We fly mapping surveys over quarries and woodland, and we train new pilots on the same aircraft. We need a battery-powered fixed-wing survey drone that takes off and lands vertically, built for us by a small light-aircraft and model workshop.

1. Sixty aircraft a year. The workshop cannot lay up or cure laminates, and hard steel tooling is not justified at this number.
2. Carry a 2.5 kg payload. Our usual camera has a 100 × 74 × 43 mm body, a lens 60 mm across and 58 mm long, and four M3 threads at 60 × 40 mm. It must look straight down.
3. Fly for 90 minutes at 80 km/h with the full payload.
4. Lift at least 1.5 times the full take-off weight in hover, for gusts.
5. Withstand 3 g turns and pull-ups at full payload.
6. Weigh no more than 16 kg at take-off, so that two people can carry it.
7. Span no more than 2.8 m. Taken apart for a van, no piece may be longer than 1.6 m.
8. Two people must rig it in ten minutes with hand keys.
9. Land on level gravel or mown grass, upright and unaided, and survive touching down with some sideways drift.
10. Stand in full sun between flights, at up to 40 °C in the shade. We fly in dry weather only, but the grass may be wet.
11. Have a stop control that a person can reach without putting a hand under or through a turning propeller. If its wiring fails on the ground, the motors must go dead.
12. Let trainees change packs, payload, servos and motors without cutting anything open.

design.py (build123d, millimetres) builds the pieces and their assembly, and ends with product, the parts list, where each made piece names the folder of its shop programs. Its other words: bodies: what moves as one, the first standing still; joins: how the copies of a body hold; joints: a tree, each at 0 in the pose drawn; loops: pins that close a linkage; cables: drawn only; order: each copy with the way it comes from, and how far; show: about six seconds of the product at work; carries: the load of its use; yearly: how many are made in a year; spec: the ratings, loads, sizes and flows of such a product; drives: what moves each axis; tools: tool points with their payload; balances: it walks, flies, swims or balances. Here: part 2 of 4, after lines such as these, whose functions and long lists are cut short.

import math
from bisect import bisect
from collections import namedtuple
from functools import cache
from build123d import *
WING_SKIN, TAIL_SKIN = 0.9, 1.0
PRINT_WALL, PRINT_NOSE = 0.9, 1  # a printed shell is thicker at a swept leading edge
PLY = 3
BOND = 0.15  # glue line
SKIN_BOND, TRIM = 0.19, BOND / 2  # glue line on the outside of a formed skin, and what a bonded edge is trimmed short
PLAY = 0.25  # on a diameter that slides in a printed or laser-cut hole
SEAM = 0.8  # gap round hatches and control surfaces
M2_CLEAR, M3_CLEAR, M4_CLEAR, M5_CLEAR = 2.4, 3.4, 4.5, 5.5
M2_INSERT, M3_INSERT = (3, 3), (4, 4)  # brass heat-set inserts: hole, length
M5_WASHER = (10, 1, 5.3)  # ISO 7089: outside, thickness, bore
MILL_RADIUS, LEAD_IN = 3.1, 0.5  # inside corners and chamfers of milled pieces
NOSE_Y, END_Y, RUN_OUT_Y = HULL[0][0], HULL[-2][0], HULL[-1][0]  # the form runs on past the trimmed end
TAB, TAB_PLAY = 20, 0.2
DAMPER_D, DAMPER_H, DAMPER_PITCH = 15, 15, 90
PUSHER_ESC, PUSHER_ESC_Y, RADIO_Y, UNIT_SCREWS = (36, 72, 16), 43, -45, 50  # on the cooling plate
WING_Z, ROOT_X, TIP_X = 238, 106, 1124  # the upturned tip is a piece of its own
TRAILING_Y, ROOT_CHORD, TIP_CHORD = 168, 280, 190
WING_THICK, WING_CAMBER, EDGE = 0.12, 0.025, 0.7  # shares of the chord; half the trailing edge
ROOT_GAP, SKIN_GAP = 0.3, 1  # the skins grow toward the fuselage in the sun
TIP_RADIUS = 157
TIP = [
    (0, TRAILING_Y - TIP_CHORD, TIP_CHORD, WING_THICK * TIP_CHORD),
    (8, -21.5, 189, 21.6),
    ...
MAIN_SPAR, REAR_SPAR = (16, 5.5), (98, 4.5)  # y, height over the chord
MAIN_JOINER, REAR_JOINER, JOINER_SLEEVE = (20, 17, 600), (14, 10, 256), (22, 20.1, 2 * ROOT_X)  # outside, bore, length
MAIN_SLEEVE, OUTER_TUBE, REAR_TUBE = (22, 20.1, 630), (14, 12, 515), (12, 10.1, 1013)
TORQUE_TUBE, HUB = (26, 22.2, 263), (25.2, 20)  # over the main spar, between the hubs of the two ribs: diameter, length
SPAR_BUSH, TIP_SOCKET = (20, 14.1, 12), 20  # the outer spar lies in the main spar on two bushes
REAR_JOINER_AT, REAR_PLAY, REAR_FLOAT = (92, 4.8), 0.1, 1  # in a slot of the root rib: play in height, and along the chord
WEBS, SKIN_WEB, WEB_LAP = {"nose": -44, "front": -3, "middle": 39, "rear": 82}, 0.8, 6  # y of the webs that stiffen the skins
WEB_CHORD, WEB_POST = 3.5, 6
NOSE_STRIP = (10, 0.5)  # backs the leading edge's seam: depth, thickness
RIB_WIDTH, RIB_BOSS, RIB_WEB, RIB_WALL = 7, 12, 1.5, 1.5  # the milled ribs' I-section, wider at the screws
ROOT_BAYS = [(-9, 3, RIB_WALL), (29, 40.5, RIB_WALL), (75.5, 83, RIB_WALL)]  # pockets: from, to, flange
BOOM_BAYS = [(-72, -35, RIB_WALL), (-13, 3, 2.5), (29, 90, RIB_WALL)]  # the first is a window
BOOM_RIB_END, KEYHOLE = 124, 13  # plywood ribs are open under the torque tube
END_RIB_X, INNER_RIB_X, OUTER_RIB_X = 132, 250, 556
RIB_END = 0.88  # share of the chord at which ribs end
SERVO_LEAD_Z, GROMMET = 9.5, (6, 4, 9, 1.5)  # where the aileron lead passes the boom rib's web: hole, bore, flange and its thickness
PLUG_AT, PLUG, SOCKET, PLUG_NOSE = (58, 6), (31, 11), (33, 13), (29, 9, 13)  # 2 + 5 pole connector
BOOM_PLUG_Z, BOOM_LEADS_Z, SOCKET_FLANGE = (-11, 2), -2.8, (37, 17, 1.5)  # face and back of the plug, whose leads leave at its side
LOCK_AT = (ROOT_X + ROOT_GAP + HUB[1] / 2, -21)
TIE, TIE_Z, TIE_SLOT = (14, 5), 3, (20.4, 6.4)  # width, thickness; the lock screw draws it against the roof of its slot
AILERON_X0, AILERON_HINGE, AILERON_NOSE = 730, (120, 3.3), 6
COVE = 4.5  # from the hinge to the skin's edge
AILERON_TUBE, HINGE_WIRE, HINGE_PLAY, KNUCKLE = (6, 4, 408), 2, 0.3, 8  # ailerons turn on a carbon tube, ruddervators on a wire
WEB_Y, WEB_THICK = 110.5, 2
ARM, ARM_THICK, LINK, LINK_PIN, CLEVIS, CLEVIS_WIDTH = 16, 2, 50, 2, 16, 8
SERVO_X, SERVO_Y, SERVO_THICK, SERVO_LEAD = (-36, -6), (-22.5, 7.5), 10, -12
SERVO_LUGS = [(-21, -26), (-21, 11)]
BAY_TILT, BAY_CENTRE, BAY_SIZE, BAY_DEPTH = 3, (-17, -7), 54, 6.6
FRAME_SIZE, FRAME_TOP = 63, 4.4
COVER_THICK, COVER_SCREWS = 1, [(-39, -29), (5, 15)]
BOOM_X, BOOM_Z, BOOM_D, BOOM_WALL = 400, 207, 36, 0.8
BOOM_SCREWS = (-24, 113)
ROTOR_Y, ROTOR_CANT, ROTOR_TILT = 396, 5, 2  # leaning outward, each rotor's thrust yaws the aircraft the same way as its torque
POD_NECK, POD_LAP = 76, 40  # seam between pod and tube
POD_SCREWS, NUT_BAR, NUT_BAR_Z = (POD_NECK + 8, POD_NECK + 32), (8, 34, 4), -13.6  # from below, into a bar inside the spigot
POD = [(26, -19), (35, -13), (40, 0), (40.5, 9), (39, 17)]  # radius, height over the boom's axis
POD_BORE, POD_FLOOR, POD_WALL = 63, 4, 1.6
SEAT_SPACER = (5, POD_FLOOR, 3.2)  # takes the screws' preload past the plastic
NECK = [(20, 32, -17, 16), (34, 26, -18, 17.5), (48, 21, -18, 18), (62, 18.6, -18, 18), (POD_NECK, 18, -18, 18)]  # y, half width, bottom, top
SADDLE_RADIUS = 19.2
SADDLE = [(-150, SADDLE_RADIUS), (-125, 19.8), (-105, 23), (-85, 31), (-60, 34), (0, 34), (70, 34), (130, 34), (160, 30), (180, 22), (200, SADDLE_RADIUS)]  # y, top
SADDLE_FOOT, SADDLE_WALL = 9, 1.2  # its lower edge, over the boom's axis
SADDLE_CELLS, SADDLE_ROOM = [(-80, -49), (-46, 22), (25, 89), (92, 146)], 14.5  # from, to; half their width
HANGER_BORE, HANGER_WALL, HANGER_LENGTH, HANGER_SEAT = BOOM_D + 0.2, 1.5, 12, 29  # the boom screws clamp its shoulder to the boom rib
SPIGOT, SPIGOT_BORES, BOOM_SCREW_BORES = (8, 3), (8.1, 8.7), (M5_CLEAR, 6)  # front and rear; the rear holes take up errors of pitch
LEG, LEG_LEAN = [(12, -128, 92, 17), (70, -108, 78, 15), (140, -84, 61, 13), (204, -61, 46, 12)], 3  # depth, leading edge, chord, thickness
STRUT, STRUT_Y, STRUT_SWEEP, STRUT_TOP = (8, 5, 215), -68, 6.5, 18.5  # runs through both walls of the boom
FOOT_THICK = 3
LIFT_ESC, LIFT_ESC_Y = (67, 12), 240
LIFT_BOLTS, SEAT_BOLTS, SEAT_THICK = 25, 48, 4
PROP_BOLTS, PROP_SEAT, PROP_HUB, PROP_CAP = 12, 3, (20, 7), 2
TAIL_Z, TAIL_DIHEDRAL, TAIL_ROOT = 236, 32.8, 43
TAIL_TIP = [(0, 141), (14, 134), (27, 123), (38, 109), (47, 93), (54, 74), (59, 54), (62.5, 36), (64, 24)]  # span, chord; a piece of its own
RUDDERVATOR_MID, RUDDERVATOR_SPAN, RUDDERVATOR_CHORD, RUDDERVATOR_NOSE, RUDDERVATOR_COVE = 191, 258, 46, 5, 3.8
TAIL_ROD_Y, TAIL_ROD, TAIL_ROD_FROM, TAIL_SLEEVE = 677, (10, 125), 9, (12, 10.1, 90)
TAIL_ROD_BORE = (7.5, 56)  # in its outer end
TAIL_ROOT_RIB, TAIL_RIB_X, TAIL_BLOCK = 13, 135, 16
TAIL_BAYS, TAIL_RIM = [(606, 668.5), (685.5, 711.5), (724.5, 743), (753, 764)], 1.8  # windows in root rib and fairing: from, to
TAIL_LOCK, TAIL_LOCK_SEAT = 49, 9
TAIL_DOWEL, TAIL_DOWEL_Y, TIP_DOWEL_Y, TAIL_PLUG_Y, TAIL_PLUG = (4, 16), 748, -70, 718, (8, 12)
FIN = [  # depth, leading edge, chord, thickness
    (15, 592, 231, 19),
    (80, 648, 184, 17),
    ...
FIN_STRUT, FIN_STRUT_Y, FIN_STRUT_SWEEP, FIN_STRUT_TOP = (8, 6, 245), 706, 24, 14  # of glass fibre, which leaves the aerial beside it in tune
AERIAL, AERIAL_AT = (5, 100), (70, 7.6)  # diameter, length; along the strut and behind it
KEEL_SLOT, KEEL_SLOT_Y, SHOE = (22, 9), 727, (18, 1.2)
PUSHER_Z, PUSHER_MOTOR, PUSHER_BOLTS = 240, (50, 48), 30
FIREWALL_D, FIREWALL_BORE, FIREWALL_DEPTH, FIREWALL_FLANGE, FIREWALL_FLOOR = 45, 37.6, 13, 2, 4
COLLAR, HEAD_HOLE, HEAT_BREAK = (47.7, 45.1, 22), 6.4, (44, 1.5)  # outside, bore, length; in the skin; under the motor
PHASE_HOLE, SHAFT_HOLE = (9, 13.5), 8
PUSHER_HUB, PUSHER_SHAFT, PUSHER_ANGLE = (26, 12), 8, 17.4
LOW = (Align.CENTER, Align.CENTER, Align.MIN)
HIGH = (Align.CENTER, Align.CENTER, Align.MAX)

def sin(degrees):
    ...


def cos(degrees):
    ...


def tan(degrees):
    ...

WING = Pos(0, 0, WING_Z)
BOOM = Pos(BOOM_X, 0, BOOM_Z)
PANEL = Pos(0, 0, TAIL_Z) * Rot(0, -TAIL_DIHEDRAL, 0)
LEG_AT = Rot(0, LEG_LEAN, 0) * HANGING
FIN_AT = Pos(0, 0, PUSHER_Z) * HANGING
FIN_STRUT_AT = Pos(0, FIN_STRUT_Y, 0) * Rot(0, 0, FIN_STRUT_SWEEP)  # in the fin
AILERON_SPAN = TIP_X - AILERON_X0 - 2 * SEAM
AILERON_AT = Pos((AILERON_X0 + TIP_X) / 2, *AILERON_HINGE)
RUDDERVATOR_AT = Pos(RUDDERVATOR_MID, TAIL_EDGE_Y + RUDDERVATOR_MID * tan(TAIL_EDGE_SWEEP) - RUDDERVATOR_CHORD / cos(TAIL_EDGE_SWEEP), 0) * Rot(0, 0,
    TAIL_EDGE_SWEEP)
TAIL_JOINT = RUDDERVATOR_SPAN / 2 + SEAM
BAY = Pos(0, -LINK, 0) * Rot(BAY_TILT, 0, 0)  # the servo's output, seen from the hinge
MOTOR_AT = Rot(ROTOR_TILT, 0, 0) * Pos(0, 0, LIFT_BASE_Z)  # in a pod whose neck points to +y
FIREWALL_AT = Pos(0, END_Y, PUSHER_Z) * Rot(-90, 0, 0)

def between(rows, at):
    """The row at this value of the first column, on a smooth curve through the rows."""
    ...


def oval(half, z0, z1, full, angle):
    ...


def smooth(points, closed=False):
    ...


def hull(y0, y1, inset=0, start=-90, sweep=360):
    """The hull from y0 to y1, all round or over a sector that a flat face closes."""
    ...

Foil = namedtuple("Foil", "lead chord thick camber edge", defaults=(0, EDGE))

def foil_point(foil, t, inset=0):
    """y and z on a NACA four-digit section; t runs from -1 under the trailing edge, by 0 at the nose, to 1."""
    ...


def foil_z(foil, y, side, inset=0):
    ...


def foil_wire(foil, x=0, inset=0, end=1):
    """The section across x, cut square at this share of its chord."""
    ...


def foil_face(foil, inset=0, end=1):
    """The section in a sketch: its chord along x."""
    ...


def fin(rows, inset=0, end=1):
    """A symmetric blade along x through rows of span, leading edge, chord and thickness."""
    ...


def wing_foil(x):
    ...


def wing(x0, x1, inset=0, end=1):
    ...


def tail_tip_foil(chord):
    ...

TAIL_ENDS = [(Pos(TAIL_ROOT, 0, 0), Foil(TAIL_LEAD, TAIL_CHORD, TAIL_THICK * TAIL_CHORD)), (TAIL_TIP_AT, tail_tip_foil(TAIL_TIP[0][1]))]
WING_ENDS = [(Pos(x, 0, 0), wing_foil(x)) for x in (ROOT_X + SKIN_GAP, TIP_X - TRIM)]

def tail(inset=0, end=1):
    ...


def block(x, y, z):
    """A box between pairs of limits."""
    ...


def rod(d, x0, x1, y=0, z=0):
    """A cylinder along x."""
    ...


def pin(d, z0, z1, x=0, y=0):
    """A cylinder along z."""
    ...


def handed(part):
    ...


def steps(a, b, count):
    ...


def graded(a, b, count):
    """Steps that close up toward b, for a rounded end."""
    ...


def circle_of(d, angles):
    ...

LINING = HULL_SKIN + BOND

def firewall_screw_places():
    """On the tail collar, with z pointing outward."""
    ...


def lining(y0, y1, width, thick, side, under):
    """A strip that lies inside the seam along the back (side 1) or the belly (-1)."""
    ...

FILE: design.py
# ---------------------------------------------------------------- Servo bay and control surfaces

def servo_frame(room):
    """Carries a servo by its lugs, and its cover; seen from the servo's output, and cut to the room between the skins."""
    (x0, x1), (y0, y1) = SERVO_X, SERVO_Y
    with BuildPart() as frame:
        with BuildSketch(Plane.XY.offset(FRAME_TOP)):
            with Locations(BAY_CENTRE):
                RectangleRounded(FRAME_SIZE, FRAME_SIZE, 7)
                RectangleRounded(BAY_SIZE - 2.6, BAY_SIZE - 2.6, 3, mode=Mode.SUBTRACT)
            with Locations((SERVO_LUGS[0][0], BAY_CENTRE[1])):
                Rectangle(9, BAY_SIZE)
            with Locations(*COVER_SCREWS):
                RectangleRounded(11, 10, 3)
        extrude(amount=-20)
        add(room, mode=Mode.INTERSECT)
        with BuildSketch(Plane.XY.offset(-BAY_DEPTH)), Locations(BAY_CENTRE):
            RectangleRounded(BAY_SIZE + 0.6, BAY_SIZE + 0.6, 4.3)
        extrude(amount=-8, mode=Mode.SUBTRACT)
        add([block((x0, x1), (y0 - 0.4, y1 + 0.4), (-10, 10)), block((SERVO_LUGS[0][0] - 5, SERVO_LUGS[0][0] + 5), (y0 - 7, y1 + 7), (-10, 1))],
            mode=Mode.SUBTRACT)
        add(block((x0 - 20, x0), (SERVO_LEAD - 4.5, SERVO_LEAD + 4.5), (-2, 2)), mode=Mode.SUBTRACT)  # passes the lead's plug
        add([pin(M2_INSERT[0], -10, 10, *at) for at in SERVO_LUGS + COVER_SCREWS], mode=Mode.SUBTRACT)
    return frame.part


def make_servo_cover():
    with BuildPart() as cover:
        with BuildSketch():
            with Locations(BAY_CENTRE):
                RectangleRounded(BAY_SIZE, BAY_SIZE, 4)
            SlotOverall(22, ARM_THICK + 1.6, rotation=90, mode=Mode.SUBTRACT)
            with Locations(*COVER_SCREWS):
                Circle(M2_CLEAR / 2, mode=Mode.SUBTRACT)
        extrude(amount=COVER_THICK / 2, both=True)
    return cover.part


HORN = [(4, 1), (4, -6.5), (-2.8, -ARM + 1), (2.2, -ARM - 2), (15, -4.5), (15, 1)]  # behind and over the hinge


def make_horn():
    with BuildPart() as horn:
        with BuildSketch():
            Polygon(*HORN, align=None)
            with Locations((0, -ARM)):
                Circle(3)
                Circle(LINK_PIN / 2 + 0.05, mode=Mode.SUBTRACT)
        extrude(amount=ARM_THICK / 2, both=True)
    return horn.part


def flap_section(x, nose, chord, drop, edge, lean):
    """A round nose about the hinge and two straight flanks."""
    top, bottom = (x, nose * sin(lean), nose * cos(lean)), (x, nose * sin(lean), -nose * cos(lean))
    corners = [bottom, (x, chord, -drop - edge), (x, chord, -drop + edge), top]
    return Face(Wire([Edge.make_three_point_arc(top, (x, -nose, 0), bottom), *[Edge.make_line(a, b) for a, b in zip(corners, corners[1:])]]))


def control_surface(span, chord, nose, drop, hinge):
    """A hollow flap about its hinge, the x axis, with solid knuckles at both ends and at the horn."""
    lean, share, funnel = math.degrees(math.asin(nose / chord)), 1 - 1.1 / nose, nose
    start, end, wide, narrow = KNUCKLE / 2, span / 2 - KNUCKLE, (nose - PRINT_WALL, 0.4), (1.25, 0.1)
    cell = [flap_section(x, r, share * chord, share * drop, edge, lean)
        for x, (r, edge) in ((start, narrow), (start + funnel, wide), (end - funnel, wide), (end, narrow))]
    outside = flap_section(0, nose, chord, drop, EDGE, lean)
    with BuildPart() as flap:
        extrude(outside, span / 2, both=True)
        for sections in (cell, [handed(face) for face in cell]):  # their ends are funnels, which print without a bridge and lead the hinge in
            loft(sections, ruled=True, mode=Mode.SUBTRACT)
        add(rod(hinge + HINGE_PLAY, -span, span), mode=Mode.SUBTRACT)
        add(block((-ARM_THICK / 2 - BOND, ARM_THICK / 2 + BOND), (HORN[0][0] - BOND, HORN[-1][0] + BOND), (-2 * nose, HORN[0][1])), mode=Mode.SUBTRACT)
    return flap.part


def make_aileron():
    return control_surface(AILERON_SPAN, TRAILING_Y - AILERON_HINGE[0], AILERON_NOSE, AILERON_HINGE[1], AILERON_TUBE[0])


def make_ruddervator():
    return control_surface(RUDDERVATOR_SPAN, RUDDERVATOR_CHORD, RUDDERVATOR_NOSE, 0, HINGE_WIRE)


RUDDERVATOR_WIRE = RUDDERVATOR_SPAN + 22


def make_ruddervator_wire():
    with BuildPart() as wire:
        Cylinder(HINGE_WIRE / 2, RUDDERVATOR_WIRE, align=LOW)
        chamfer(wire.edges().filter_by(GeomType.CIRCLE), 0.3)
    return wire.part


# ---------------------------------------------------------------- Wing

SPAR_X0 = ROOT_X + ROOT_GAP
RIB_INSET = WING_SKIN + BOND
WING_BAY = AILERON_AT * BAY
HANGER_Z, SPIGOT_DEPTH = BOOM_Z + HANGER_SEAT - WING_Z, SPIGOT[1] + LEAD_IN  # the hangers' shoulders, and the bores for their spigots
SERVO_RIB_X = AILERON_AT.position.X + BAY_CENTRE[0] - FRAME_SIZE / 2 - BOND - PLY / 2


def skin_curves(foil, side, wall):
    """The outer and inner curves of the upper (1) or lower (-1) skin, from the nose. The inner ends at a flat land, where the skins are bonded."""
    land, step = 0.9, 0.05
    for _ in range(30):
        land += step if side * foil_point(foil, side * land, wall)[1] > 0 else -step
        step /= 2
    outer = [(0, *foil_point(foil, side * t)) for t in steps(0, 1, 14)]
    inner = [(0, foil.lead + wall, 0), *[(0, *foil_point(foil, side * t, wall)) for t in steps(0, land, 14)[1:]]]
    return outer, [*inner[:-1], (*inner[-1][:2], 0)]


def skin_section(foil, side, wall):
    (outer, inner), corner = skin_curves(foil, side, wall), (0, foil.lead + foil.chord, 0)
    return Face(Wire([smooth(outer), Edge.make_line(outer[-1], corner), Edge.make_line(corner, inner[-1]), smooth(inner[::-1]),
        Edge.make_line(inner[0], outer[0])]))


def skin(ends, side, wall, cuts):
    sections = [place * skin_section(foil, side, wall) for place, foil in ends]
    with BuildPart() as shell:
        loft(sections, ruled=True)
        split(bisect_by=Plane.XY.offset(side * TRIM), keep=Keep.TOP if side > 0 else Keep.BOTTOM)
        extrude(cuts, 40, both=True, mode=Mode.SUBTRACT)
    return shell.part


def bay_opening(bay):
    """The opening for a servo's cover, seen from above."""
    centre = bay * Pos(*BAY_CENTRE, -BAY_DEPTH - 2)
    return Pos(centre.position.X, centre.position.Y) * Rot(0, 0, Plane(bay).x_dir.get_angle(Vector(1, 0, 0))) * RectangleRounded(BAY_SIZE + 1.4,
        BAY_SIZE + 1.4, 4.5)


def wing_cuts(side):
    """What the router takes out of the upper (1) or lower (-1) skin, seen from above."""
    opening = bay_opening(WING_BAY)
    with BuildSketch() as cuts:
        with Locations((AILERON_X0, AILERON_HINGE[0] - COVE)):
            RectangleRounded(TIP_X - AILERON_X0 + 12, 66, 1.5, align=(Align.MIN, Align.MIN))
        with Locations(*[(BOOM_X, y) for y in BOOM_SCREWS]):
            if side > 0:
                Circle(M5_WASHER[0] / 2 + 2 * BOND)
            else:
                RectangleRounded(RIB_BOSS + 2 * SEAM, HANGER_LENGTH + 2 * SEAM, 2 * SEAM)
        if side > 0:
            with Locations(LOCK_AT):
                Circle(M5_WASHER[0] / 2 + SKIN_GAP)
        else:
            with Locations((BOOM_X, PLUG_AT[0])):
                SlotOverall(PLUG[0] + 1, PLUG[1] + 1, rotation=90)
            add(opening)
    return cuts.sketch


@cache
def wing_skin(side):
    return skin(WING_ENDS, side, WING_SKIN, wing_cuts(side))


def make_upper_skin_left():
    return wing_skin(1)


def make_lower_skin_left():
    return wing_skin(-1)


def make_upper_skin_right():
    return handed(wing_skin(1))


def make_lower_skin_right():
    return handed(wing_skin(-1))


OUTER_WEBS = ("front", "middle", "rear")


def web_top(x, y):
    return foil_z(wing_foil(x), y, 1, RIB_INSET)


def rib_face(x, tubes, windows=(), nose=True, webs=()):
    """A rib that fits inside the skins as far out as x. Windows: y, length, height. It has a notch for each web, and may stop short of the nose strip."""
    foil = wing_foil(x)
    with BuildSketch() as rib:
        add(foil_face(foil, RIB_INSET, RIB_END))
        if not nose:
            split(bisect_by=Plane.YZ.offset(foil.lead + RIB_INSET + NOSE_STRIP[0] + 0.5))
        for at, tube in tubes:
            with Locations(at):
                Circle((tube[0] + PLAY) / 2, mode=Mode.SUBTRACT)
                if tube == TORQUE_TUBE:
                    Rectangle(KEYHOLE, tube[0], align=(Align.CENTER, Align.MAX), mode=Mode.SUBTRACT)
        for y, length, height in windows:
            with Locations((y, (foil_z(foil, y, 1) + foil_z(foil, y, -1)) / 2)):
                SlotOverall(length, height, mode=Mode.SUBTRACT)
        for name in webs:
            with Locations((WEBS[name], web_top(x, WEBS[name]))):
                Rectangle(SKIN_WEB + TAB_PLAY, 2 * WEB_LAP + TAB_PLAY, mode=Mode.SUBTRACT)
    return rib.sketch


TORQUE, MAIN, OUTER, REAR = (MAIN_SPAR, TORQUE_TUBE), (MAIN_SPAR, MAIN_SLEEVE), (MAIN_SPAR, OUTER_TUBE), (REAR_SPAR, REAR_TUBE)
CHANNEL_Y, CHANNEL = (WEBS["middle"] + WEBS["rear"]) / 2, WEBS["rear"] - WEBS["middle"] - 8  # for the leads


def washer_seat(x, y):
    """Height over the chord of the flat on a milled rib that takes a screw's washer."""
    return math.floor(2 * min(web_top(x + RIB_BOSS / 2, y + way * M5_WASHER[0] / 2) for way in (1, -1))) / 2


def notch(y0, y1, z, side):
    """A milled step in a rib's upper (1) or lower (-1) edge, down or up to z."""
    with BuildSketch() as cut, Locations(((y0 + y1) / 2, z + side * 20)):
        RectangleRounded(y1 - y0, 40, MILL_RADIUS)
    return cut.sketch


def seat_cut(y, length, z, side):
    """A notch whose floor takes a face of this length."""
    return notch(y - length / 2 - BOND - MILL_RADIUS, y + length / 2 + BOND + MILL_RADIUS, z, side)


def stretch(face, y0, y1):
    """The part of a rib's face between these places along the chord."""
    with BuildSketch() as part:
        add(face)
        with Locations(((y0 + y1) / 2, 0)):
            Rectangle(y1 - y0, 80, mode=Mode.INTERSECT)
    return part.sketch


def rib_pockets(x, bays, spare=None):
    """Pockets between a rib's flanges, which leave the shape spare standing."""
    with BuildSketch() as pockets:
        for y0, y1, flange in bays:
            Polygon(*[(y, foil_z(wing_foil(x), y, side, RIB_INSET + flange)) for y, side in ((y0, -1), (y1, -1), (y1, 1), (y0, 1))], align=None)
        if spare:
            add(spare, mode=Mode.SUBTRACT)
        fillet(pockets.vertices(), MILL_RADIUS)
    return pockets.sketch


def hub_face(diameter):
    with BuildSketch() as face, Locations(MAIN_SPAR):
        Circle(diameter / 2)
    return face.sketch


# A piece milled from both faces of a plate. lands: width and face, from the widest to the whole outline;
# bores: width and face of what passes through with a lead-in; windows: what passes through without one; pockets leave the web
Plate = namedtuple("Plate", "lands bores windows pockets", defaults=(None, None))


def milled(plate):
    with BuildPart() as piece:
        for width, face in plate.lands:
            extrude(face, width / 2, both=True)
        if plate.pockets:
            for side in (1, -1):
                extrude(Pos(0, 0, side * RIB_WEB / 2) * plate.pockets, HUB[1], dir=(0, 0, side), mode=Mode.SUBTRACT)
        if plate.windows:
            extrude(plate.windows, HUB[1], both=True, mode=Mode.SUBTRACT)
        for width, face in plate.bores:
            extrude(face, width, both=True, mode=Mode.SUBTRACT)
            mouths = [edge @ 0.5 for side in (1, -1) for edge in (Pos(0, 0, side * width / 2) * face).edges()]
            chamfer([edge for edge in piece.edges() if any((edge @ 0.5 - mouth).length < 0.01 for mouth in mouths)], LEAD_IN)
    return piece.part


def root_rib_plate():
    x, lock = LOCK_AT[0] + RIB_BOSS / 2, LOCK_AT[1]
    reach, tie_z = TIE_SLOT[0] / 2 + RIB_WALL, TIE_Z + TIE[1] - TIE_SLOT[1] / 2
    slot = REAR_JOINER[0] + REAR_PLAY + REAR_FLOAT, REAR_JOINER[0] + REAR_PLAY
    cuts = [seat_cut(lock, M5_WASHER[0], washer_seat(*LOCK_AT), 1), notch(lock - 2 * reach, lock - M5_WASHER[0] / 2, TIE_Z + TIE[1] + RIB_WALL, 1),
        notch(lock - 2 * reach, lock + reach - RIB_WALL, tie_z - TIE_SLOT[1] / 2 - RIB_WALL, -1)]
    face = stretch(foil_face(wing_foil(x), RIB_INSET, RIB_END), lock - reach, REAR_JOINER_AT[0] + slot[0] / 2 + 2 * RIB_WALL)
    with BuildSketch() as outline:
        add(face)
        add(cuts, mode=Mode.SUBTRACT)
    with BuildSketch() as tie, Locations((lock, tie_z)):
        SlotOverall(*TIE_SLOT)
    with BuildSketch() as mouths:
        with Locations(REAR_JOINER_AT):
            SlotOverall(*slot)
        with Locations(PLUG_AT):
            SlotOverall(PLUG[0] + 2 * BOND, PLUG[1] + 2 * BOND)
    lands = [(HUB[1], hub_face(HUB[0])), (RIB_BOSS, stretch(outline.sketch, lock - 2 * reach, lock + reach)), (RIB_WIDTH, outline.sketch)]
    return Plate(lands, [(HUB[1], hub_face(TORQUE_TUBE[1])), (RIB_BOSS, tie.sketch), (RIB_WIDTH, mouths.sketch)], pockets=rib_pockets(x, ROOT_BAYS))


def make_root_rib():  # drawn in y and z; the same for both wings
    rib = milled(root_rib_plate())
    with BuildPart() as drilled:
        add(rib)
        with BuildSketch(Plane.XZ.offset(-TIE_Z)), Locations((LOCK_AT[1], 0)):
            Circle(M5_CLEAR / 2)
        extrude(amount=-30, mode=Mode.SUBTRACT)
    return drilled.part


def boom_rib_plate():
    x, (front, rear) = BOOM_X + RIB_BOSS / 2, BOOM_SCREWS
    plug = notch(PLUG_AT[0] - PLUG[0] / 2 - BOND, PLUG_AT[0] + PLUG[0] / 2 + BOND, BOOM_PLUG_Z[1] + BOND, -1)
    seats = [cut for y in BOOM_SCREWS for cut in (seat_cut(y, M5_WASHER[0], washer_seat(BOOM_X, y), 1), seat_cut(y, HANGER_LENGTH, HANGER_Z, -1))]
    face, window = stretch(rib_face(x, [], nose=False), wing_foil(x).lead, BOOM_RIB_END), rib_pockets(x, BOOM_BAYS[:1])
    with BuildSketch() as outline:
        add(face)
        add([plug, *seats], mode=Mode.SUBTRACT)
    with BuildSketch() as over_plug, Locations((PLUG_AT[0], BOOM_PLUG_Z[1] + BOND + RIB_WALL)):
        Rectangle(PLUG[0] + 2 * (BOND + RIB_WALL), 40, align=(Align.CENTER, Align.MAX))
    with BuildSketch() as rear_bore, Locations(REAR_SPAR):
        Circle(REAR_TUBE[0] / 2 + 0.1)
    bosses = [stretch(outline.sketch, y - RIB_BOSS / 2, end) for y, end in ((front, MAIN_SPAR[0] + HUB[0] / 2 + 0.2), (rear, rear + RIB_BOSS / 2))]
    lands = [(HUB[1], hub_face(HUB[0])), *[(RIB_BOSS, boss) for boss in bosses], (RIB_WIDTH, outline.sketch)]
    return Plate(lands, [(HUB[1], hub_face(TORQUE_TUBE[1])), (RIB_WIDTH, rear_bore.sketch)], window, rib_pockets(x, BOOM_BAYS[1:], over_plug.sketch))


def make_boom_rib():  # drawn in y and z; the same for both wings
    rib = milled(boom_rib_plate())
    with BuildPart() as drilled:
        add(rib)
        for y, pilot, bore in zip(BOOM_SCREWS, SPIGOT_BORES, BOOM_SCREW_BORES):
            with Locations(Pos(y, HANGER_Z, 0) * Rot(90, 0, 0)):
                CounterBoreHole(bore / 2, pilot / 2, SPIGOT_DEPTH, 30)
                with Locations((0, 0, -SPIGOT_DEPTH)):  # the drill's point
                    Cone(0, pilot / 2, pilot / 2 / tan(59), align=HIGH, mode=Mode.SUBTRACT)
        with Locations((PLUG_AT[0], SERVO_LEAD_Z)):
            Hole(GROMMET[0] / 2)
    return drilled.part


def ply_rib(face):
    with BuildPart() as rib:
        extrude(face, PLY / 2, both=True)
    return rib.part


def inner_rib(x):
    return ply_rib(rib_face(x + PLY / 2, [TORQUE, REAR], [(-66, 32, 14), (-23.5, 31, 19), (CHANNEL_Y, CHANNEL, 15)], nose=False, webs=WEBS))


def make_end_rib():  # holds the skins' root ends, which slide over the root rib
    return inner_rib(END_RIB_X)


def make_inner_rib():
    return inner_rib(INNER_RIB_X)


def make_outer_rib():
    return ply_rib(rib_face(OUTER_RIB_X + PLY / 2, [MAIN, REAR], [(-31, 44, 14), (CHANNEL_Y, CHANNEL, 13)], nose=False, webs=OUTER_WEBS))


def make_hinge_rib():
    return ply_rib(rib_face(AILERON_X0, [MAIN, REAR, (AILERON_HINGE, AILERON_TUBE)], [(-24, 30, 11), (CHANNEL_Y, CHANNEL, 12)], nose=False, webs=OUTER_WEBS))


def short_rib(x, windows, **more):
    """A rib ahead of the aileron."""
    face = rib_face(x, [OUTER, REAR], windows, **more)
    with BuildPart() as rib:
        extrude(face, PLY / 2, both=True)
        split(bisect_by=Plane.YZ.offset(WEB_Y - BOND), keep=Keep.BOTTOM)
    return rib.part


def make_servo_rib():
    return short_rib(SERVO_RIB_X + PLY / 2, [(-18, 18, 9), (CHANNEL_Y, CHANNEL, 11)], nose=False, webs=OUTER_WEBS)


def make_tip_rib():
    return short_rib(TIP_X, [(57, 50, 10)])


def skin_web(name, x0, x1, ribs):
    """A spanwise web from skin to skin, drawn in x and z. It is notched over the plywood ribs, which it spaces, and has a row of windows."""
    y = WEBS[name]

    def z(x, side):
        return side * min(side * foil_z(wing_foil(x), y + way * SKIN_WEB / 2, side, RIB_INSET) for way in (1, -1))

    def edge(side):
        return [(x, z(x, side)) for x in steps(x0, x1, 4)]

    with BuildPart() as web:
        with BuildSketch():
            Polygon(*edge(-1), *edge(1)[::-1], align=None)
            for x in ribs:
                with Locations((x, web_top(x + PLY / 2, y) - WEB_LAP)):
                    Rectangle(PLY + TAB_PLAY, 40, align=(Align.CENTER, Align.MAX), mode=Mode.SUBTRACT)
            posts = [*ribs, x1] if ribs[0] - x0 < PLY else [x0, *ribs]
            for start, end in zip(posts, posts[1:]):
                edges = steps(start + WEB_POST / 2, end - WEB_POST / 2, round((end - start) / 40))
                for a, b in zip(edges, edges[1:]):
                    with Locations(((a + b) / 2, (z(b, 1) + z(b, -1)) / 2 - 0.5)):
                        RectangleRounded(b - a - WEB_POST, z(b, 1) - z(b, -1) - 2 * WEB_CHORD - 1, 4, mode=Mode.SUBTRACT)
        extrude(amount=SKIN_WEB / 2, both=True)
    return web.part


def inner_web(name):
    return skin_web(name, END_RIB_X - PLY / 2, BOOM_X - RIB_BOSS / 2 - BOND, [END_RIB_X, INNER_RIB_X])


def outer_web(name):
    return skin_web(name, BOOM_X + RIB_BOSS / 2 + BOND, SERVO_RIB_X + PLY / 2, [OUTER_RIB_X, AILERON_X0 - PLY / 2, SERVO_RIB_X])


def make_inner_nose_web():
    return inner_web("nose")


def make_inner_front_web():
    return inner_web("front")


def make_inner_middle_web():
    return inner_web("middle")


def make_inner_rear_web():
    return inner_web("rear")


def make_outer_front_web():
    return outer_web("front")


def make_outer_middle_web():
    return outer_web("middle")


def make_outer_rear_web():
    return outer_web("rear")


NOSE_STRIP_X = (END_RIB_X - 8.5, TIP_X - PLY - 0.5)
SWEEP = math.degrees(math.atan2(ROOT_CHORD - TIP_CHORD, TIP_X - ROOT_X))
NOSE_STRIP_AT = Pos(NOSE_STRIP_X[0], wing_foil(NOSE_STRIP_X[0]).lead, 0) * Rot(0, 0, SWEEP)


def nose_form(inset, past=0):
    """The wing's nose along its own leading edge, which is the x axis."""
    (x0, x1), depth = NOSE_STRIP_X, RIB_INSET + NOSE_STRIP[0] + 3 + past
    ends = [(x, wing_foil(x0 + x * cos(SWEEP))._replace(lead=0)) for x in (-past, (x1 - x0) / cos(SWEEP) + past)]
    return Solid.make_loft([foil_wire(foil, x, inset, depth / foil.chord) for x, foil in ends], ruled=True)


@cache
def make_nose_strip_left():  # both skins lap on it
    with BuildPart() as strip:
        add(nose_form(RIB_INSET))
        add(nose_form(RIB_INSET + NOSE_STRIP[1], 1), mode=Mode.SUBTRACT)
        split(bisect_by=Plane.XZ.offset(-RIB_INSET - NOSE_STRIP[0]))
    return strip.part


def make_nose_strip_right():
    return handed(make_nose_strip_left())


def make_aileron_web():  # closes the wing ahead of the aileron; drawn in x and z
    x0, x1 = AILERON_X0 + BOND, TIP_X - BOND
    corners = [(x, foil_z(wing_foil(x), WEB_Y + WEB_THICK, side, RIB_INSET)) for x, side in ((x0, -1), (x1, -1), (x1, 1), (x0, 1))]
    with BuildPart() as web:
        with BuildSketch():
            Polygon(*corners, align=None)
        extrude(amount=WEB_THICK / 2, both=True)
    return web.part


@cache
def make_aileron_servo_frame_left():
    spar = rod(REAR_TUBE[0] + 2 * PLAY, ROOT_X, TIP_X + 1, *REAR_SPAR), block((ROOT_X, TIP_X + 1), (REAR_SPAR[0] - 5, TRAILING_Y), (REAR_SPAR[1], 20))
    room = wing(AILERON_X0, TIP_X, RIB_INSET, RIB_END).cut(*spar)
    return servo_frame(WING_BAY.inverse() * room)


def make_aileron_servo_frame_right():
    return handed(make_aileron_servo_frame_left())


def tip_wire(angle, inset=0, end=1, nose=0):
    place, (lead, chord, thick) = Pos(0, 0, TIP_RADIUS) * Rot(0, -angle, 0) * Pos(0, 0, -TIP_RADIUS), between(TIP, angle)
    return place * foil_wire(Foil(lead + nose, chord - nose, thick, WING_CAMBER), 0, inset, end)

@cache
def make_wing_tip_left():
    angles, wall = graded(0, TIP[-1][0], 16), PRINT_WALL + 0.1
    hollow = Solid.make_loft([tip_wire(angle, wall, 0.88, 3 * PRINT_NOSE * sin(angle)) for angle in (0.6, *angles[1:12])])
    for (y, z), tube in (OUTER, REAR):  # sockets for the spars, on webs from skin to skin
        hollow = hollow.cut(rod(tube[0] + PLAY + 2 * wall, 0, TIP_SOCKET, y, z).fuse(block((0, TIP_SOCKET), (y - 4, y + 4), (-20, 30))).clean())
    with BuildPart() as tip:
        loft([Face(tip_wire(angle)) for angle in angles])
        add(hollow.cut(rod(AILERON_TUBE[0] + 3, 0, 11.4, *AILERON_HINGE)), mode=Mode.SUBTRACT)
        add([rod(tube[0] + PLAY, -1, TIP_SOCKET + 0.3, *at) for at, tube in (OUTER, REAR)], mode=Mode.SUBTRACT)
        add(rod(AILERON_TUBE[0] + PLAY, -1, 10.2, *AILERON_HINGE), mode=Mode.SUBTRACT)
    return tip.part


def make_wing_tip_right():
    return handed(make_wing_tip_left())


# ---------------------------------------------------------------- Boom

TUBE_HALF = ROTOR_Y - POD_NECK
STRUT_AT = LEG_AT * Pos(0, STRUT_Y, 0) * Rot(0, 0, STRUT_SWEEP)
POD_AT = [Rot(0, ROTOR_CANT, 0) * Rot(0, 0, turn) * Pos(0, -ROTOR_Y, 0) for turn in (0, 180)]  # front and rear, on the left boom
LIFT_ESC_AT = [Pos(0, end * LIFT_ESC_Y, 0) for end in (-1, 1)]


def underneath(y=0, sunk=0):
    """A place under the boom's tube, with z outward."""
    return Pos(0, y, sunk - BOOM_D / 2) * Rot(180, 0, 0)


def tube_screw_places():
    return [*[pod * underneath(y) for pod in POD_AT for y in POD_SCREWS], *[controller * underneath() for controller in LIFT_ESC_AT]]


def hanger_plate():
    with BuildSketch() as outline:
        Circle(HANGER_BORE / 2 + HANGER_WALL)
        Rectangle(RIB_BOSS, HANGER_SEAT + SPIGOT[1], align=(Align.CENTER, Align.MIN))
        fillet(outline.vertices().filter_by_position(Axis.Y, 1, HANGER_SEAT), MILL_RADIUS)
    with BuildSketch() as bore:
        Circle(HANGER_BORE / 2)
    return Plate([(HANGER_LENGTH, outline.sketch)], [(HANGER_LENGTH, bore.sketch)])


def make_boom_hanger():  # rings the tube, so that lift and landing loads bear on metal; drawn in x and z
    ring = milled(hanger_plate())
    with BuildPart() as hanger:
        add(ring)
        split(bisect_by=Plane.XZ.offset(-HANGER_SEAT))
        with BuildSketch(Plane.XZ.offset(-HANGER_SEAT)):
            Circle(SPIGOT[0] / 2)
        extrude(amount=-SPIGOT[1])
        chamfer(hanger.edges().group_by(Axis.Y)[-1], LEAD_IN)
        with BuildSketch(Plane.XZ):
            Circle(2.5)  # M5
        extrude(amount=-HANGER_SEAT - SPIGOT[1], mode=Mode.SUBTRACT)
    return hanger.part


def socket_slot():
    with BuildSketch() as opening, Locations((0, PLUG_AT[0])):
        SlotOverall(SOCKET[0] + 2 * BOND, SOCKET[1] + 2 * BOND, rotation=90)
    return opening.sketch


@cache
def make_boom_tube_left():
    opening = socket_slot()
    with BuildPart() as tube:
        with BuildSketch(Plane.XZ):
            Circle(BOOM_D / 2)
            Circle(BOOM_D / 2 - BOOM_WALL, mode=Mode.SUBTRACT)
        extrude(amount=TUBE_HALF, both=True)
        extrude(opening, BOOM_D, mode=Mode.SUBTRACT)
        add(STRUT_AT * rod(STRUT[0] + 0.2, -25, 25), mode=Mode.SUBTRACT)
        add([place * pin(M3_CLEAR, -3, 1) for place in tube_screw_places()], mode=Mode.SUBTRACT)
    return tube.part


def make_boom_tube_right():
    return handed(make_boom_tube_left())


def ring_wire(y, half, z0, z1):
    return Wire([smooth([(x, y, z) for x, z in (oval(half, z0, z1, 2, 22.5 * k - 90) for k in range(16))], closed=True)])


def saddle_form(grow=0):
    """Round below, and drawn up to the wing above."""
    wires, (front, _), (back, _) = [], SADDLE[0], SADDLE[-1]
    for y in (front + (back - front) * sin(angle) ** 2 for angle in steps(0, 90, 16)):  # sections crowd toward both ends
        radius, top = SADDLE_RADIUS + grow, max(between(SADDLE, y)[0], SADDLE_RADIUS) + grow
        points = [(radius * cos(a), y, radius * sin(a) + (top - radius) * max(sin(a), 0) ** 2) for a in range(-90, 270, 15)]
        wires.append(Wire([smooth(points, closed=True)]))
    return Solid.make_loft(wires)


@cache
def make_saddle_left():  # a hollow fairing on the tube's back, with a step at its edge
    underside, lead = BOOM.inverse() * WING * wing(BOOM_X - 30, BOOM_X + 30, -0.3), wing_foil(BOOM_X).lead
    rise = math.sqrt((HANGER_BORE / 2 + HANGER_WALL + PLAY) ** 2 - SADDLE_ROOM ** 2) - SADDLE_FOOT
    with BuildPart() as cells:  # pointed, to print on end
        with BuildSketch():
            for y0, y1 in SADDLE_CELLS:
                flank = [(SADDLE_ROOM, y0 + SADDLE_ROOM), (SADDLE_ROOM, y1 - SADDLE_ROOM)]
                Polygon((0, y0), *flank, (0, y1), *[(-x, y) for x, y in flank[::-1]], align=None)
        extrude(amount=40)
        add(saddle_form(-SADDLE_WALL), mode=Mode.INTERSECT)
    with BuildPart() as saddle:
        add(saddle_form())
        split(bisect_by=Plane.XY.offset(SADDLE_FOOT))
        add(cells.part, mode=Mode.SUBTRACT)
        add([underside, block((-30, 30), (lead + 4, TRAILING_Y + 1), (WING_Z - BOOM_Z, 50))], mode=Mode.SUBTRACT)
        with BuildSketch(Plane.XZ):
            Circle(BOOM_D / 2 + BOND)
        extrude(amount=TUBE_HALF, both=True, mode=Mode.SUBTRACT)
        with BuildSketch(Plane.YZ), Locations(*[(y, SADDLE_FOOT) for y in BOOM_SCREWS]):  # clear of the hangers
            Trapezoid(HANGER_LENGTH + 2 * SEAM + 2 * rise, rise, 45, align=(Align.CENTER, Align.MIN))
        extrude(amount=BOOM_D, both=True, mode=Mode.SUBTRACT)
    return saddle.part


def make_saddle_right():
    return handed(make_saddle_left())


def make_leg():  # the same for both booms; its span lies along x
    bore, web = LEG_AT.inverse() * STRUT_AT, STRUT[0] / 2 + 1
    hollow = fin([(depth, *between(LEG, depth)) for depth in (LEG[0][0] - 1, 70, 140, 186)], PRINT_WALL + 0.2, 0.84)
    cells = hollow.cut(bore * block((0, LEG[-1][0]), (-web, web), (-10, 10))).solids()
    with BuildPart() as leg:
        add(fin(LEG))
        add(cells, mode=Mode.SUBTRACT)
        with BuildSketch(Plane.XZ):
            Circle(BOOM_D / 2 + BOND)
        extrude(amount=TUBE_HALF, mode=Mode.SUBTRACT)
        add(bore * rod(STRUT[0] + BOND, 0, STRUT[2] - STRUT_TOP + 0.5), mode=Mode.SUBTRACT)
    return leg.part


def foot(row):
    with BuildPart() as pad:
        extrude(foil_face(Foil(*row[1:]), 0, 0.9), FOOT_THICK / 2, both=True)
    return pad.part


def make_foot():  # under both legs and the fin
    return foot((0, 0, *FIN[-1][2:]))


def bowl(wall=0):
    """The pod's cup about the motor's axis, or with a wall the room in it."""
    (_, bottom), (_, top) = POD[0], POD[-1]
    profile = [(r - wall * (1 if z > bottom else 0.4), bottom + wall + (z - bottom) * (1 - 2 * wall / (top - bottom))) for r, z in POD]
    with BuildPart() as cup:
        with BuildSketch(Plane.XZ):
            with BuildLine():
                side = Spline(*profile)
                Polyline(side @ 1, (0, top - wall), (0, bottom + wall), side @ 0)
            make_face()
        revolve(axis=Axis.Z)
        fillet(cup.edges().group_by(Axis.Z)[-1], 3 - wall)
    return Rot(ROTOR_TILT, 0, 0) * cup.part


def make_pod():
    outside, inside, floor, spigot = bowl(), bowl(POD_WALL), -SEAT_THICK, BOOM_D - 2 * BOOM_WALL - 0.3
    with BuildPart() as room:
        add(inside)
        add(Solid.make_loft([ring_wire(y, half - POD_WALL - 0.6, z0 + POD_WALL + 1, z1 - POD_WALL - 1) for y, half, z0, z1 in NECK[:-1]]))
        with BuildSketch(Plane.XZ.offset(-POD_BORE / 2)):
            Circle(spigot / 2 - POD_WALL - 0.4)
        extrude(amount=-POD_NECK - POD_LAP)
        half, stop = NUT_BAR[0] / 2 + 0.5, sum(POD_SCREWS) / 2 - NUT_BAR[1] / 2 - BOND  # a flat and a stop for the nut bar
        add([block((-half, half), (stop - 2, end), (-BOOM_D, top)) for end, top in ((POD_NECK + POD_LAP + 1, NUT_BAR_Z), (stop, NUT_BAR_Z + 1))],
            mode=Mode.SUBTRACT)
        for angle in range(45, 360, 90):  # seats for the motor, and ribs that centre it
            add([MOTOR_AT * Rot(0, 0, angle) * block((LIFT_BOLTS / 2 + 6, 50), (-half, half), (-30, top)) for half, top in ((5.5, floor), (1.2, 30))],
                mode=Mode.SUBTRACT)
    with BuildPart() as pod:
        add([outside, Solid.make_loft([ring_wire(*row) for row in NECK])])
        with BuildSketch(Plane.XZ.offset(-POD_NECK)), Locations((0, -0.1)):  # the screws draw it down on the tube
            Circle(spigot / 2)
        extrude(amount=-POD_LAP)
        chamfer(pod.faces().sort_by(Axis.Y)[-1].edges(), 0.8)
        add(room.part, mode=Mode.SUBTRACT)
        add([MOTOR_AT * pin(POD_BORE, floor, 40), MOTOR_AT * pin(LIFT_BOLTS + 9, -30, floor)], mode=Mode.SUBTRACT)  # motor and cooling air
        for at in circle_of(SEAT_BOLTS, range(45, 360, 90)):
            add([MOTOR_AT * pin(SEAT_SPACER[0] + PLAY, -30, floor, *at), MOTOR_AT * pin(7.6, -30, floor - POD_FLOOR, *at)], mode=Mode.SUBTRACT)
        add([underneath(y) * pin(M3_CLEAR + 0.2, -10, 0) for y in POD_SCREWS], mode=Mode.SUBTRACT)
    return pod.part


def make_nut_bar():  # squeezes a pod's spigot against the tube
    with BuildPart() as nut:
        with BuildSketch():
            RectangleRounded(*NUT_BAR[:2], 2)
            with GridLocations(0, POD_SCREWS[1] - POD_SCREWS[0], 1, 2):
                Circle(1.5, mode=Mode.SUBTRACT)  # M3
        extrude(amount=NUT_BAR[2])
    return nut.part


def make_motor_seat():
    with BuildPart() as seat:
        with BuildSketch():
            Circle(LIFT_BOLTS / 2 + 5)
            for angle in (45, 135):
                SlotOverall(POD_BORE - 0.6, 11, rotation=angle)
            Circle(6, mode=Mode.SUBTRACT)
            with PolarLocations(LIFT_BOLTS / 2, 4):
                Circle(M3_CLEAR / 2, mode=Mode.SUBTRACT)
            with PolarLocations(SEAT_BOLTS / 2, 4, 45):
                Circle(1.5, mode=Mode.SUBTRACT)  # M3
        extrude(amount=SEAT_THICK)
    return seat.part


def make_propeller_cap():
    with BuildPart() as cap:
        with BuildSketch():
            SlotOverall(PROP_HUB[0] + 2, 11)
            with GridLocations(PROP_BOLTS, 0, 2, 1):
                Circle(1.6, mode=Mode.SUBTRACT)
        extrude(amount=PROP_CAP)
    return cap.part


# ---------------------------------------------------------------- Tail

TAIL_BAY = RUDDERVATOR_AT * BAY
TAIL_INSET = TAIL_SKIN + BOND
TAIL_WEB_Y = -RUDDERVATOR_NOSE - 2.5  # the web's rear face, seen from the hinge
FAIRING_FACE, TAIL_RIB_END = TAIL_ROOT - ROOT_GAP, TAIL_ROOT + TAIL_ROOT_RIB
TAIL_DOWEL_FROM = TAIL_ROOT - TAIL_DOWEL[1] / 2


def tail_cuts(side):
    """What the router takes out of the upper (1) or lower (-1) skin, seen from above."""
    opening = bay_opening(TAIL_BAY)
    with BuildSketch() as cuts:
        with Locations(RUDDERVATOR_AT * Pos(-TAIL_JOINT, -RUDDERVATOR_COVE)):
            RectangleRounded(2 * TAIL_JOINT + 12, 66, 1.5, align=(Align.MIN, Align.MIN))
        if side > 0:
            with Locations((TAIL_LOCK, TAIL_ROD_Y)):
                Circle(3.4)
        else:
            add(opening)
    return cuts.sketch


@cache
def tail_skin(side):
    return skin(TAIL_ENDS, side, TAIL_SKIN, tail_cuts(side))


def make_upper_tail_skin_left():
    return tail_skin(1)


def make_lower_tail_skin_left():
    return tail_skin(-1)


def make_upper_tail_skin_right():
    return handed(tail_skin(1))


def make_lower_tail_skin_right():
    return handed(tail_skin(-1))


def tail_windows(bays, inset):
    """Openings in the tail's root section, this far inside its outline."""
    room = foil_face(TAIL_ENDS[0][1], inset, RIB_END)
    with BuildSketch() as windows:
        for y0, y1 in bays:
            with Locations(((y0 + y1) / 2, 0)):
                Rectangle(y1 - y0, 40)
        add(room, mode=Mode.INTERSECT)
        fillet(windows.vertices(), 1.5)
    return windows.sketch


@cache
def make_tail_root_rib_left():
    windows = tail_windows(TAIL_BAYS, TAIL_INSET + TAIL_RIM + 0.5)
    with BuildPart() as rib:
        add(tail(TAIL_INSET, 0.84))
        split(bisect_by=Plane.YZ.offset(TAIL_RIB_END), keep=Keep.BOTTOM)
        add(RUDDERVATOR_AT * rod(6, -TAIL_JOINT - 7, -TAIL_JOINT))
        with BuildSketch(Plane.YZ.offset(TAIL_ROOT)):
            add(windows)
            for y, d in ((TAIL_ROD_Y, TAIL_ROD[0] + PLAY), (TAIL_PLUG_Y, TAIL_PLUG[0] + BOND), (TAIL_DOWEL_Y, TAIL_DOWEL[0] + PLAY)):
                with Locations((y, 0)):
                    Circle(d / 2)
        extrude(amount=TAIL_ROOT_RIB, mode=Mode.SUBTRACT)
        add([rod(TAIL_SLEEVE[0] + BOND, TAIL_RIB_END - 3, TAIL_RIB_END, TAIL_ROD_Y), RUDDERVATOR_AT * rod(HINGE_WIRE + BOND, -RUDDERVATOR_MID, 0)],
            mode=Mode.SUBTRACT)
        add([pin(M3_CLEAR, -20, 20, TAIL_LOCK, TAIL_ROD_Y), pin(6.4, TAIL_LOCK_SEAT, 20, TAIL_LOCK, TAIL_ROD_Y)], mode=Mode.SUBTRACT)
    return rib.part


def make_tail_root_rib_right():
    return handed(make_tail_root_rib_left())


def tail_section(place, end=0.84):
    """The room between the tail's skins, cut by the xy plane of this place."""
    return section(place.inverse() * tail(TAIL_INSET, end), Plane.XY)


def make_tail_rib():
    face = tail_section(Pos(TAIL_RIB_X + PLY / 2, 0, 0) * Plane.YZ.location)
    with BuildPart() as rib:
        with BuildSketch():
            add(face)
            split(bisect_by=Plane.YZ.offset((RUDDERVATOR_AT * Pos(TAIL_RIB_X - RUDDERVATOR_MID, TAIL_WEB_Y - WEB_THICK - 0.4)).position.Y), keep=Keep.BOTTOM)
            with Locations((TAIL_ROD_Y, 0)):
                Circle(TAIL_SLEEVE[0] / 2 + BOND / 2, mode=Mode.SUBTRACT)
            with Locations((TAIL_PLUG_Y, 0)):
                SlotOverall(56, 8, mode=Mode.SUBTRACT)
        extrude(amount=PLY / 2, both=True)
    return rib.part


def make_tail_tip_rib():
    face = foil_face(TAIL_ENDS[1][1], TAIL_INSET, RIB_END)
    with BuildPart() as rib:
        with BuildSketch():
            add(face)
            split(bisect_by=Plane.YZ.offset(TAIL_WEB_Y - WEB_THICK - BOND), keep=Keep.BOTTOM)
            with Locations((TIP_DOWEL_Y, 0)):
                Circle(TAIL_DOWEL[0] / 2 + BOND / 2, mode=Mode.SUBTRACT)
        extrude(amount=PLY / 2, both=True)
    return rib.part


def make_ruddervator_web():  # closes the panel ahead of the ruddervator
    face = tail_section(RUDDERVATOR_AT * Pos(0, TAIL_WEB_Y, 0) * Rot(90, 0, 0))
    with BuildPart() as web:
        with BuildSketch():
            add(face)
            Rectangle(RUDDERVATOR_SPAN, 40, mode=Mode.INTERSECT)
        extrude(amount=WEB_THICK / 2, both=True)
    return web.part


@cache
def make_tail_servo_frame_left():
    return servo_frame(TAIL_BAY.inverse() * tail(TAIL_INSET, RIB_END))


def make_tail_servo_frame_right():
    return handed(make_tail_servo_frame_left())


def tail_tip_row(span):
    return span, *tail_tip_foil(between(TAIL_TIP, span)[0])[:3]


def make_tail_tip():  # the same for both panels
    with BuildPart() as tip:
        add(fin([tail_tip_row(span) for span in graded(0, TAIL_TIP[-1][0], 12)]))
        add(fin([tail_tip_row(span) for span in (1.2, 14, 27, 38, 47)], PRINT_WALL + 0.2, 0.8), mode=Mode.SUBTRACT)
        add([rod(6, 0, 10), rod(TAIL_DOWEL[0] + 3, 0, 13, TIP_DOWEL_Y)])
        add([rod(HINGE_WIRE + BOND, -1, 8.5), rod(TAIL_DOWEL[0] + BOND, -1, 11, TIP_DOWEL_Y)], mode=Mode.SUBTRACT)
    return tip.part


@cache
def make_tail_fairing_left():
    lead, chord, thick = TAIL_ENDS[0][1][:3]
    rows = [(20, lead - 8, chord + 8, thick + 6), (32, lead - 3.5, chord + 3.5, thick + 1.4), (FAIRING_FACE, lead, chord, thick)]
    windows = tail_windows([*TAIL_BAYS[:-1], (TAIL_BAYS[-1][0], lead + 0.86 * chord)], TAIL_RIM)
    with BuildPart() as fairing:
        add(fin(rows))
        add(PANEL.inverse() * hull(lead - 90, RUN_OUT_Y, -BOND), mode=Mode.SUBTRACT)
        extrude(Plane.YZ.offset(FAIRING_FACE - 1.6) * windows, 30, dir=(-1, 0, 0), mode=Mode.SUBTRACT)
        add([rod(TAIL_ROD[0] + BOND, 0, TAIL_ROOT, TAIL_ROD_Y), rod(TAIL_PLUG[0] + BOND, 0, TAIL_ROOT, TAIL_PLUG_Y),
            rod(TAIL_DOWEL[0] + BOND, TAIL_DOWEL_FROM, TAIL_ROOT, TAIL_DOWEL_Y)], mode=Mode.SUBTRACT)
    return fairing.part


def make_tail_fairing_right():
    return handed(make_tail_fairing_left())


def make_tail_block():  # takes both tail rods and the fin's strut, and backs the seam as far as the collar
    y0, y1 = TAIL_ROD_Y - TAIL_BLOCK / 2, TAIL_ROD_Y + TAIL_BLOCK / 2
    radius = (TAIL_ROD[0] + BOND) / 2
    with BuildPart() as bore:  # roofed, to print lying
        with BuildSketch(Plane.YZ.offset(TAIL_ROD_FROM)), Locations((TAIL_ROD_Y, 0)):
            Circle(radius)
            Polygon((0.68 * radius, -0.72 * radius), (1.12 * radius, -0.28 * radius), (1.12 * radius, 0.28 * radius), (0.68 * radius, 0.72 * radius), align=None)
        extrude(amount=TAIL_ROOT)
    bores = [PANEL * bore.part, handed(PANEL * bore.part)]
    strut, half = FIN_AT * FIN_STRUT_AT, FIN_STRUT[0] / 2
    with BuildPart() as post:  # from keel to back, on a web; pointed, to print lying
        with BuildSketch(Plane.YZ):
            flank = [(-2 * FIN_STRUT_TOP - half - 40, 0.6), (-half - 5, 0.6), (-half + 0.4, half + 1.6), (half - 0.5, half + 1.6), (half + 2, half - 1)]
            Polygon(*[(y, -z) for y, z in flank], *flank[::-1], align=None)
        extrude(amount=60, both=True)
    post = (strut * post.part) & hull(y0, END_Y, LINING + SHOE[1] / 2, 0)
    with BuildPart() as socket:
        add(hull(y0, y1, LINING))
        with BuildSketch(Plane.XZ.offset(-y0)):
            with Locations((0, TAIL_Z - 6)):
                Ellipse(31, 29)
                Polygon((0, -1), (40, 12), (40, 40), (-40, 40), (-40, 12), align=None, mode=Mode.SUBTRACT)
        extrude(amount=-TAIL_BLOCK, mode=Mode.SUBTRACT)
        add([post, *[lining(y1 - 2, END_Y - COLLAR[2] - 0.5, *SHOE, side, LINING + 0.08) for side in (1, -1)]])
        add(bores, mode=Mode.SUBTRACT)
        add([strut * rod(FIN_STRUT[0] + PLAY, -FIN_STRUT_TOP, 60), strut * rod(3, 25, 60, AERIAL_AT[1] + 0.5)], mode=Mode.SUBTRACT)
    return socket.part


def make_ventral_fin():  # its span lies along x
    first, foot = FIN[0][0], FIN_STRUT[2] - FIN_STRUT_TOP
    rows = [(depth, *between(FIN, depth)) for depth in graded(first, FIN[-1][0], 14)]
    hollow = fin([(depth, lead + PRINT_NOSE, chord - PRINT_NOSE, thick) for depth, lead, chord, thick in rows[:12]], PRINT_WALL + 0.1, 0.87)
    webs = [block((start, foot + 20), (-half, half), (-12, 12)) for start, half in ((0, 0.5), (foot - 40, 3))]
    sheath = rod(FIN_STRUT[0] + 2.2, 0, foot + 20).fuse(rod(AERIAL[0] + 2.2, 0, foot + 20, AERIAL_AT[1]), *webs).clean()
    cells = hollow.cut(FIN_STRUT_AT * sheath).solids()
    with BuildPart() as blade:
        add(fin(rows))
        add(block((0, 24), (FIN[0][1] - 30, END_Y), (-20, 20)), mode=Mode.SUBTRACT)
        add(cells, mode=Mode.SUBTRACT)
        add(FIN_AT.inverse() * hull(FIN[0][1] - 90, RUN_OUT_Y, -SKIN_BOND, 0), mode=Mode.SUBTRACT)
        add([FIN_STRUT_AT * rod(FIN_STRUT[0] + PLAY, 0, foot + 0.5), FIN_STRUT_AT * rod(AERIAL[0] + PLAY, 0, AERIAL_AT[0] + AERIAL[1], AERIAL_AT[1])],
            mode=Mode.SUBTRACT)
    return blade.part


def make_tail_rod():
    with BuildPart() as spar:
        Cylinder(TAIL_ROD[0] / 2, TAIL_ROD[1], align=LOW)
        chamfer(spar.edges().filter_by(GeomType.CIRCLE), 0.8)
        add(pin(TAIL_ROD_BORE[0], TAIL_ROD[1] - TAIL_ROD_BORE[1], TAIL_ROD[1]), mode=Mode.SUBTRACT)
        with Locations((0, 0, TAIL_LOCK - TAIL_ROD_FROM)):
            Cylinder(1.5, 2 * TAIL_ROD[0], rotation=(0, 90, 0), mode=Mode.SUBTRACT)  # M3
    return spar.part


def make_tail_collar():  # bonded into the end of the tail cone; the firewall's screws bear on it, not on the skin
    with BuildPart() as collar:
        Cylinder(COLLAR[0] / 2, COLLAR[2], align=HIGH)
        Cylinder(COLLAR[1] / 2, COLLAR[2], align=HIGH, mode=Mode.SUBTRACT)
        add([FIREWALL_AT.inverse() * place * pin(M3_CLEAR, -3, 1) for place in firewall_screw_places()], mode=Mode.SUBTRACT)
    return collar.part


def make_heat_break():  # between the pusher motor and the firewall
    with BuildPart() as disc:
        with BuildSketch():
            Circle(HEAT_BREAK[0] / 2)
            Circle(SHAFT_HOLE / 2, mode=Mode.SUBTRACT)
            with PolarLocations(PUSHER_BOLTS / 2, 4, 45):
                Circle(M4_CLEAR / 2, mode=Mode.SUBTRACT)
            with PolarLocations(PHASE_HOLE[1], 4):
                Circle(PHASE_HOLE[0] / 2, mode=Mode.SUBTRACT)
        extrude(amount=HEAT_BREAK[1])
    return disc.part


def make_firewall():
    with BuildPart() as wall:
        Cylinder(PUSHER_MOTOR[0] / 2, FIREWALL_FLANGE, align=LOW)
        Cylinder(FIREWALL_D / 2, FIREWALL_DEPTH, align=HIGH)
        chamfer(wall.faces().sort_by(Axis.Z)[0].edges(), 0.6)
        with Locations((0, 0, FIREWALL_FLANGE - FIREWALL_FLOOR)):
            Cylinder(FIREWALL_BORE / 2, FIREWALL_DEPTH, align=HIGH, mode=Mode.SUBTRACT)
        Cylinder(SHAFT_HOLE / 2, 20, mode=Mode.SUBTRACT)
        with PolarLocations(PUSHER_BOLTS / 2, 4, 45):
            Cylinder(M4_CLEAR / 2, 8, mode=Mode.SUBTRACT)
        with PolarLocations(PHASE_HOLE[1], 4):
            Cylinder(PHASE_HOLE[0] / 2, 8, mode=Mode.SUBTRACT)  # phase leads and cooling air
        add([FIREWALL_AT.inverse() * place * pin(3, -6, 0) for place in firewall_screw_places()], mode=Mode.SUBTRACT)  # M3
    return wall.part


# ---------------------------------------------------------------- Bought parts

HEADS = {"ISO4762": {2: (3.8, 2, 1.5), 3: (5.5, 3, 2.5), 4: (7, 4, 3), 5: (8.5, 5, 4)}, "ISO7380": {3: (5.7, 1.65, 2), 4: (7.6, 2.2, 2.5)}}  # across, high, key


def screw(standard, d, length):
    across, high, key = HEADS[standard][d]
    with BuildPart() as bolt:
        Cylinder(across / 2, high, align=LOW)
        fillet(bolt.edges().group_by(Axis.Z)[-1], 0.1 * d if standard == "ISO4762" else 0.8 * high)
        Cylinder(d / 2, length, align=HIGH)
        chamfer(bolt.edges().group_by(Axis.Z)[0], 0.12 * d)
        with BuildSketch(Plane.XY.offset(high)):
            RegularPolygon(key / 2, 6, major_radius=False)
        extrude(amount=-0.55 * high, mode=Mode.SUBTRACT)
    return bolt.part


def pan_screw(length):  # M2
    with BuildPart() as bolt:
        with BuildSketch(Plane.XZ):
            Polygon((0, -length), (0.75, -length), (1, 0.25 - length), (1, 0), (2, 0), (2, 0.7), (1.2, 1.6), (0, 1.6), align=None)
        revolve(axis=Axis.Z)
        with Locations((0, 0, 1.6)):
            Box(2, 0.5, 1.6, mode=Mode.SUBTRACT)
            Box(0.5, 2, 1.6, mode=Mode.SUBTRACT)
    return bolt.part


def heat_set_insert(size, thread):
    with BuildPart() as insert:
        Cylinder(size[0] / 2, size[1], align=HIGH)
        Cylinder(thread / 2, size[1], align=HIGH, mode=Mode.SUBTRACT)
    return insert.part


def bar(d, length, bore=0):
    """Pins, rods, tubes and washers, from z = 0 up."""
    with BuildPart() as piece:
        Cylinder(d / 2, length, align=LOW)
        if bore:
            Cylinder(bore / 2, length, align=LOW, mode=Mode.SUBTRACT)
        else:
            chamfer(piece.edges().filter_by(GeomType.CIRCLE), 0.1 * d)
    return piece.part


def carbon_tube(tube, lead_in=0):
    """Outside, bore and length; a joiner's ends are tapered by lead_in."""
    d, bore, length = tube
    with BuildPart() as piece:
        with BuildSketch(Plane.XZ):
            ends = [(d / 2 - lead_in, 0), (d / 2, 4 * lead_in), (d / 2, length - 4 * lead_in), (d / 2 - lead_in, length)]
            Polygon((bore / 2, 0), *(ends if lead_in else ends[1:3]), (bore / 2, length), align=None)
        revolve(axis=Axis.Z)
    return piece.part


def make_pushrod():
    with BuildPart() as push:
        Cylinder(1, LINK - 20, align=HIGH)
    return push.part


def make_clevis_nut():
    with BuildPart() as nut:
        with BuildSketch():
            RegularPolygon(2, 6, major_radius=False)
            Circle(1, mode=Mode.SUBTRACT)
        extrude(amount=1.6)
    return nut.part


def make_propeller_nut():
    with BuildPart() as nut:
        with BuildSketch():
            RegularPolygon(6.5, 6, major_radius=False)
        extrude(amount=6.8)
        Cylinder(6, 9.2, align=LOW)
        Cylinder(PUSHER_SHAFT / 2, 9.2, align=LOW, mode=Mode.SUBTRACT)
    return nut.part


def make_belly_nut():
    with BuildPart() as nut:
        Cylinder(6, 1.5, align=LOW)
        Cylinder(3, PLY - 0.2, align=HIGH)
        Cylinder(2, 10, mode=Mode.SUBTRACT)
    return nut.part


def standoff(length, stud=0):
    with BuildPart() as post:
        with BuildSketch():
            RegularPolygon(2.75, 6, major_radius=False, rotation=30)
        extrude(amount=length)
        if stud:
            Cylinder(1.5, stud, align=HIGH)
        else:
            Cylinder(1.5, 8, align=LOW, mode=Mode.SUBTRACT)
        with Locations((0, 0, length)):
            Cylinder(1.5, 8, align=HIGH, mode=Mode.SUBTRACT)
    return post.part


def make_damper():
    with BuildPart() as damper:
        Cylinder(DAMPER_D / 2, DAMPER_H, align=LOW)
        with Locations((0, 0, DAMPER_H / 2)):
            Torus(DAMPER_D / 2 + 3, 4.5, mode=Mode.SUBTRACT)
        with Locations((0, 0, 3), (0, 0, DAMPER_H - 3)):
            Cylinder(2, 6, mode=Mode.SUBTRACT)
    return damper.part


def case(size, radius=2):
    """A closed unit that stands on z = 0."""
    with BuildPart() as unit:
        Box(*size, align=LOW)
        fillet(unit.edges().filter_by(Axis.Z if size[2] < 50 else Axis.Y), radius)
    return unit.part


def cooled_case(size):
    """A unit with two tapped holes in the face that gives off its heat."""
    body = case(size)
    with BuildPart() as unit:
        add(body)
        with GridLocations(0, UNIT_SCREWS, 1, 2):
            Cylinder(1.5, 6, align=LOW, mode=Mode.SUBTRACT)
    return unit.part
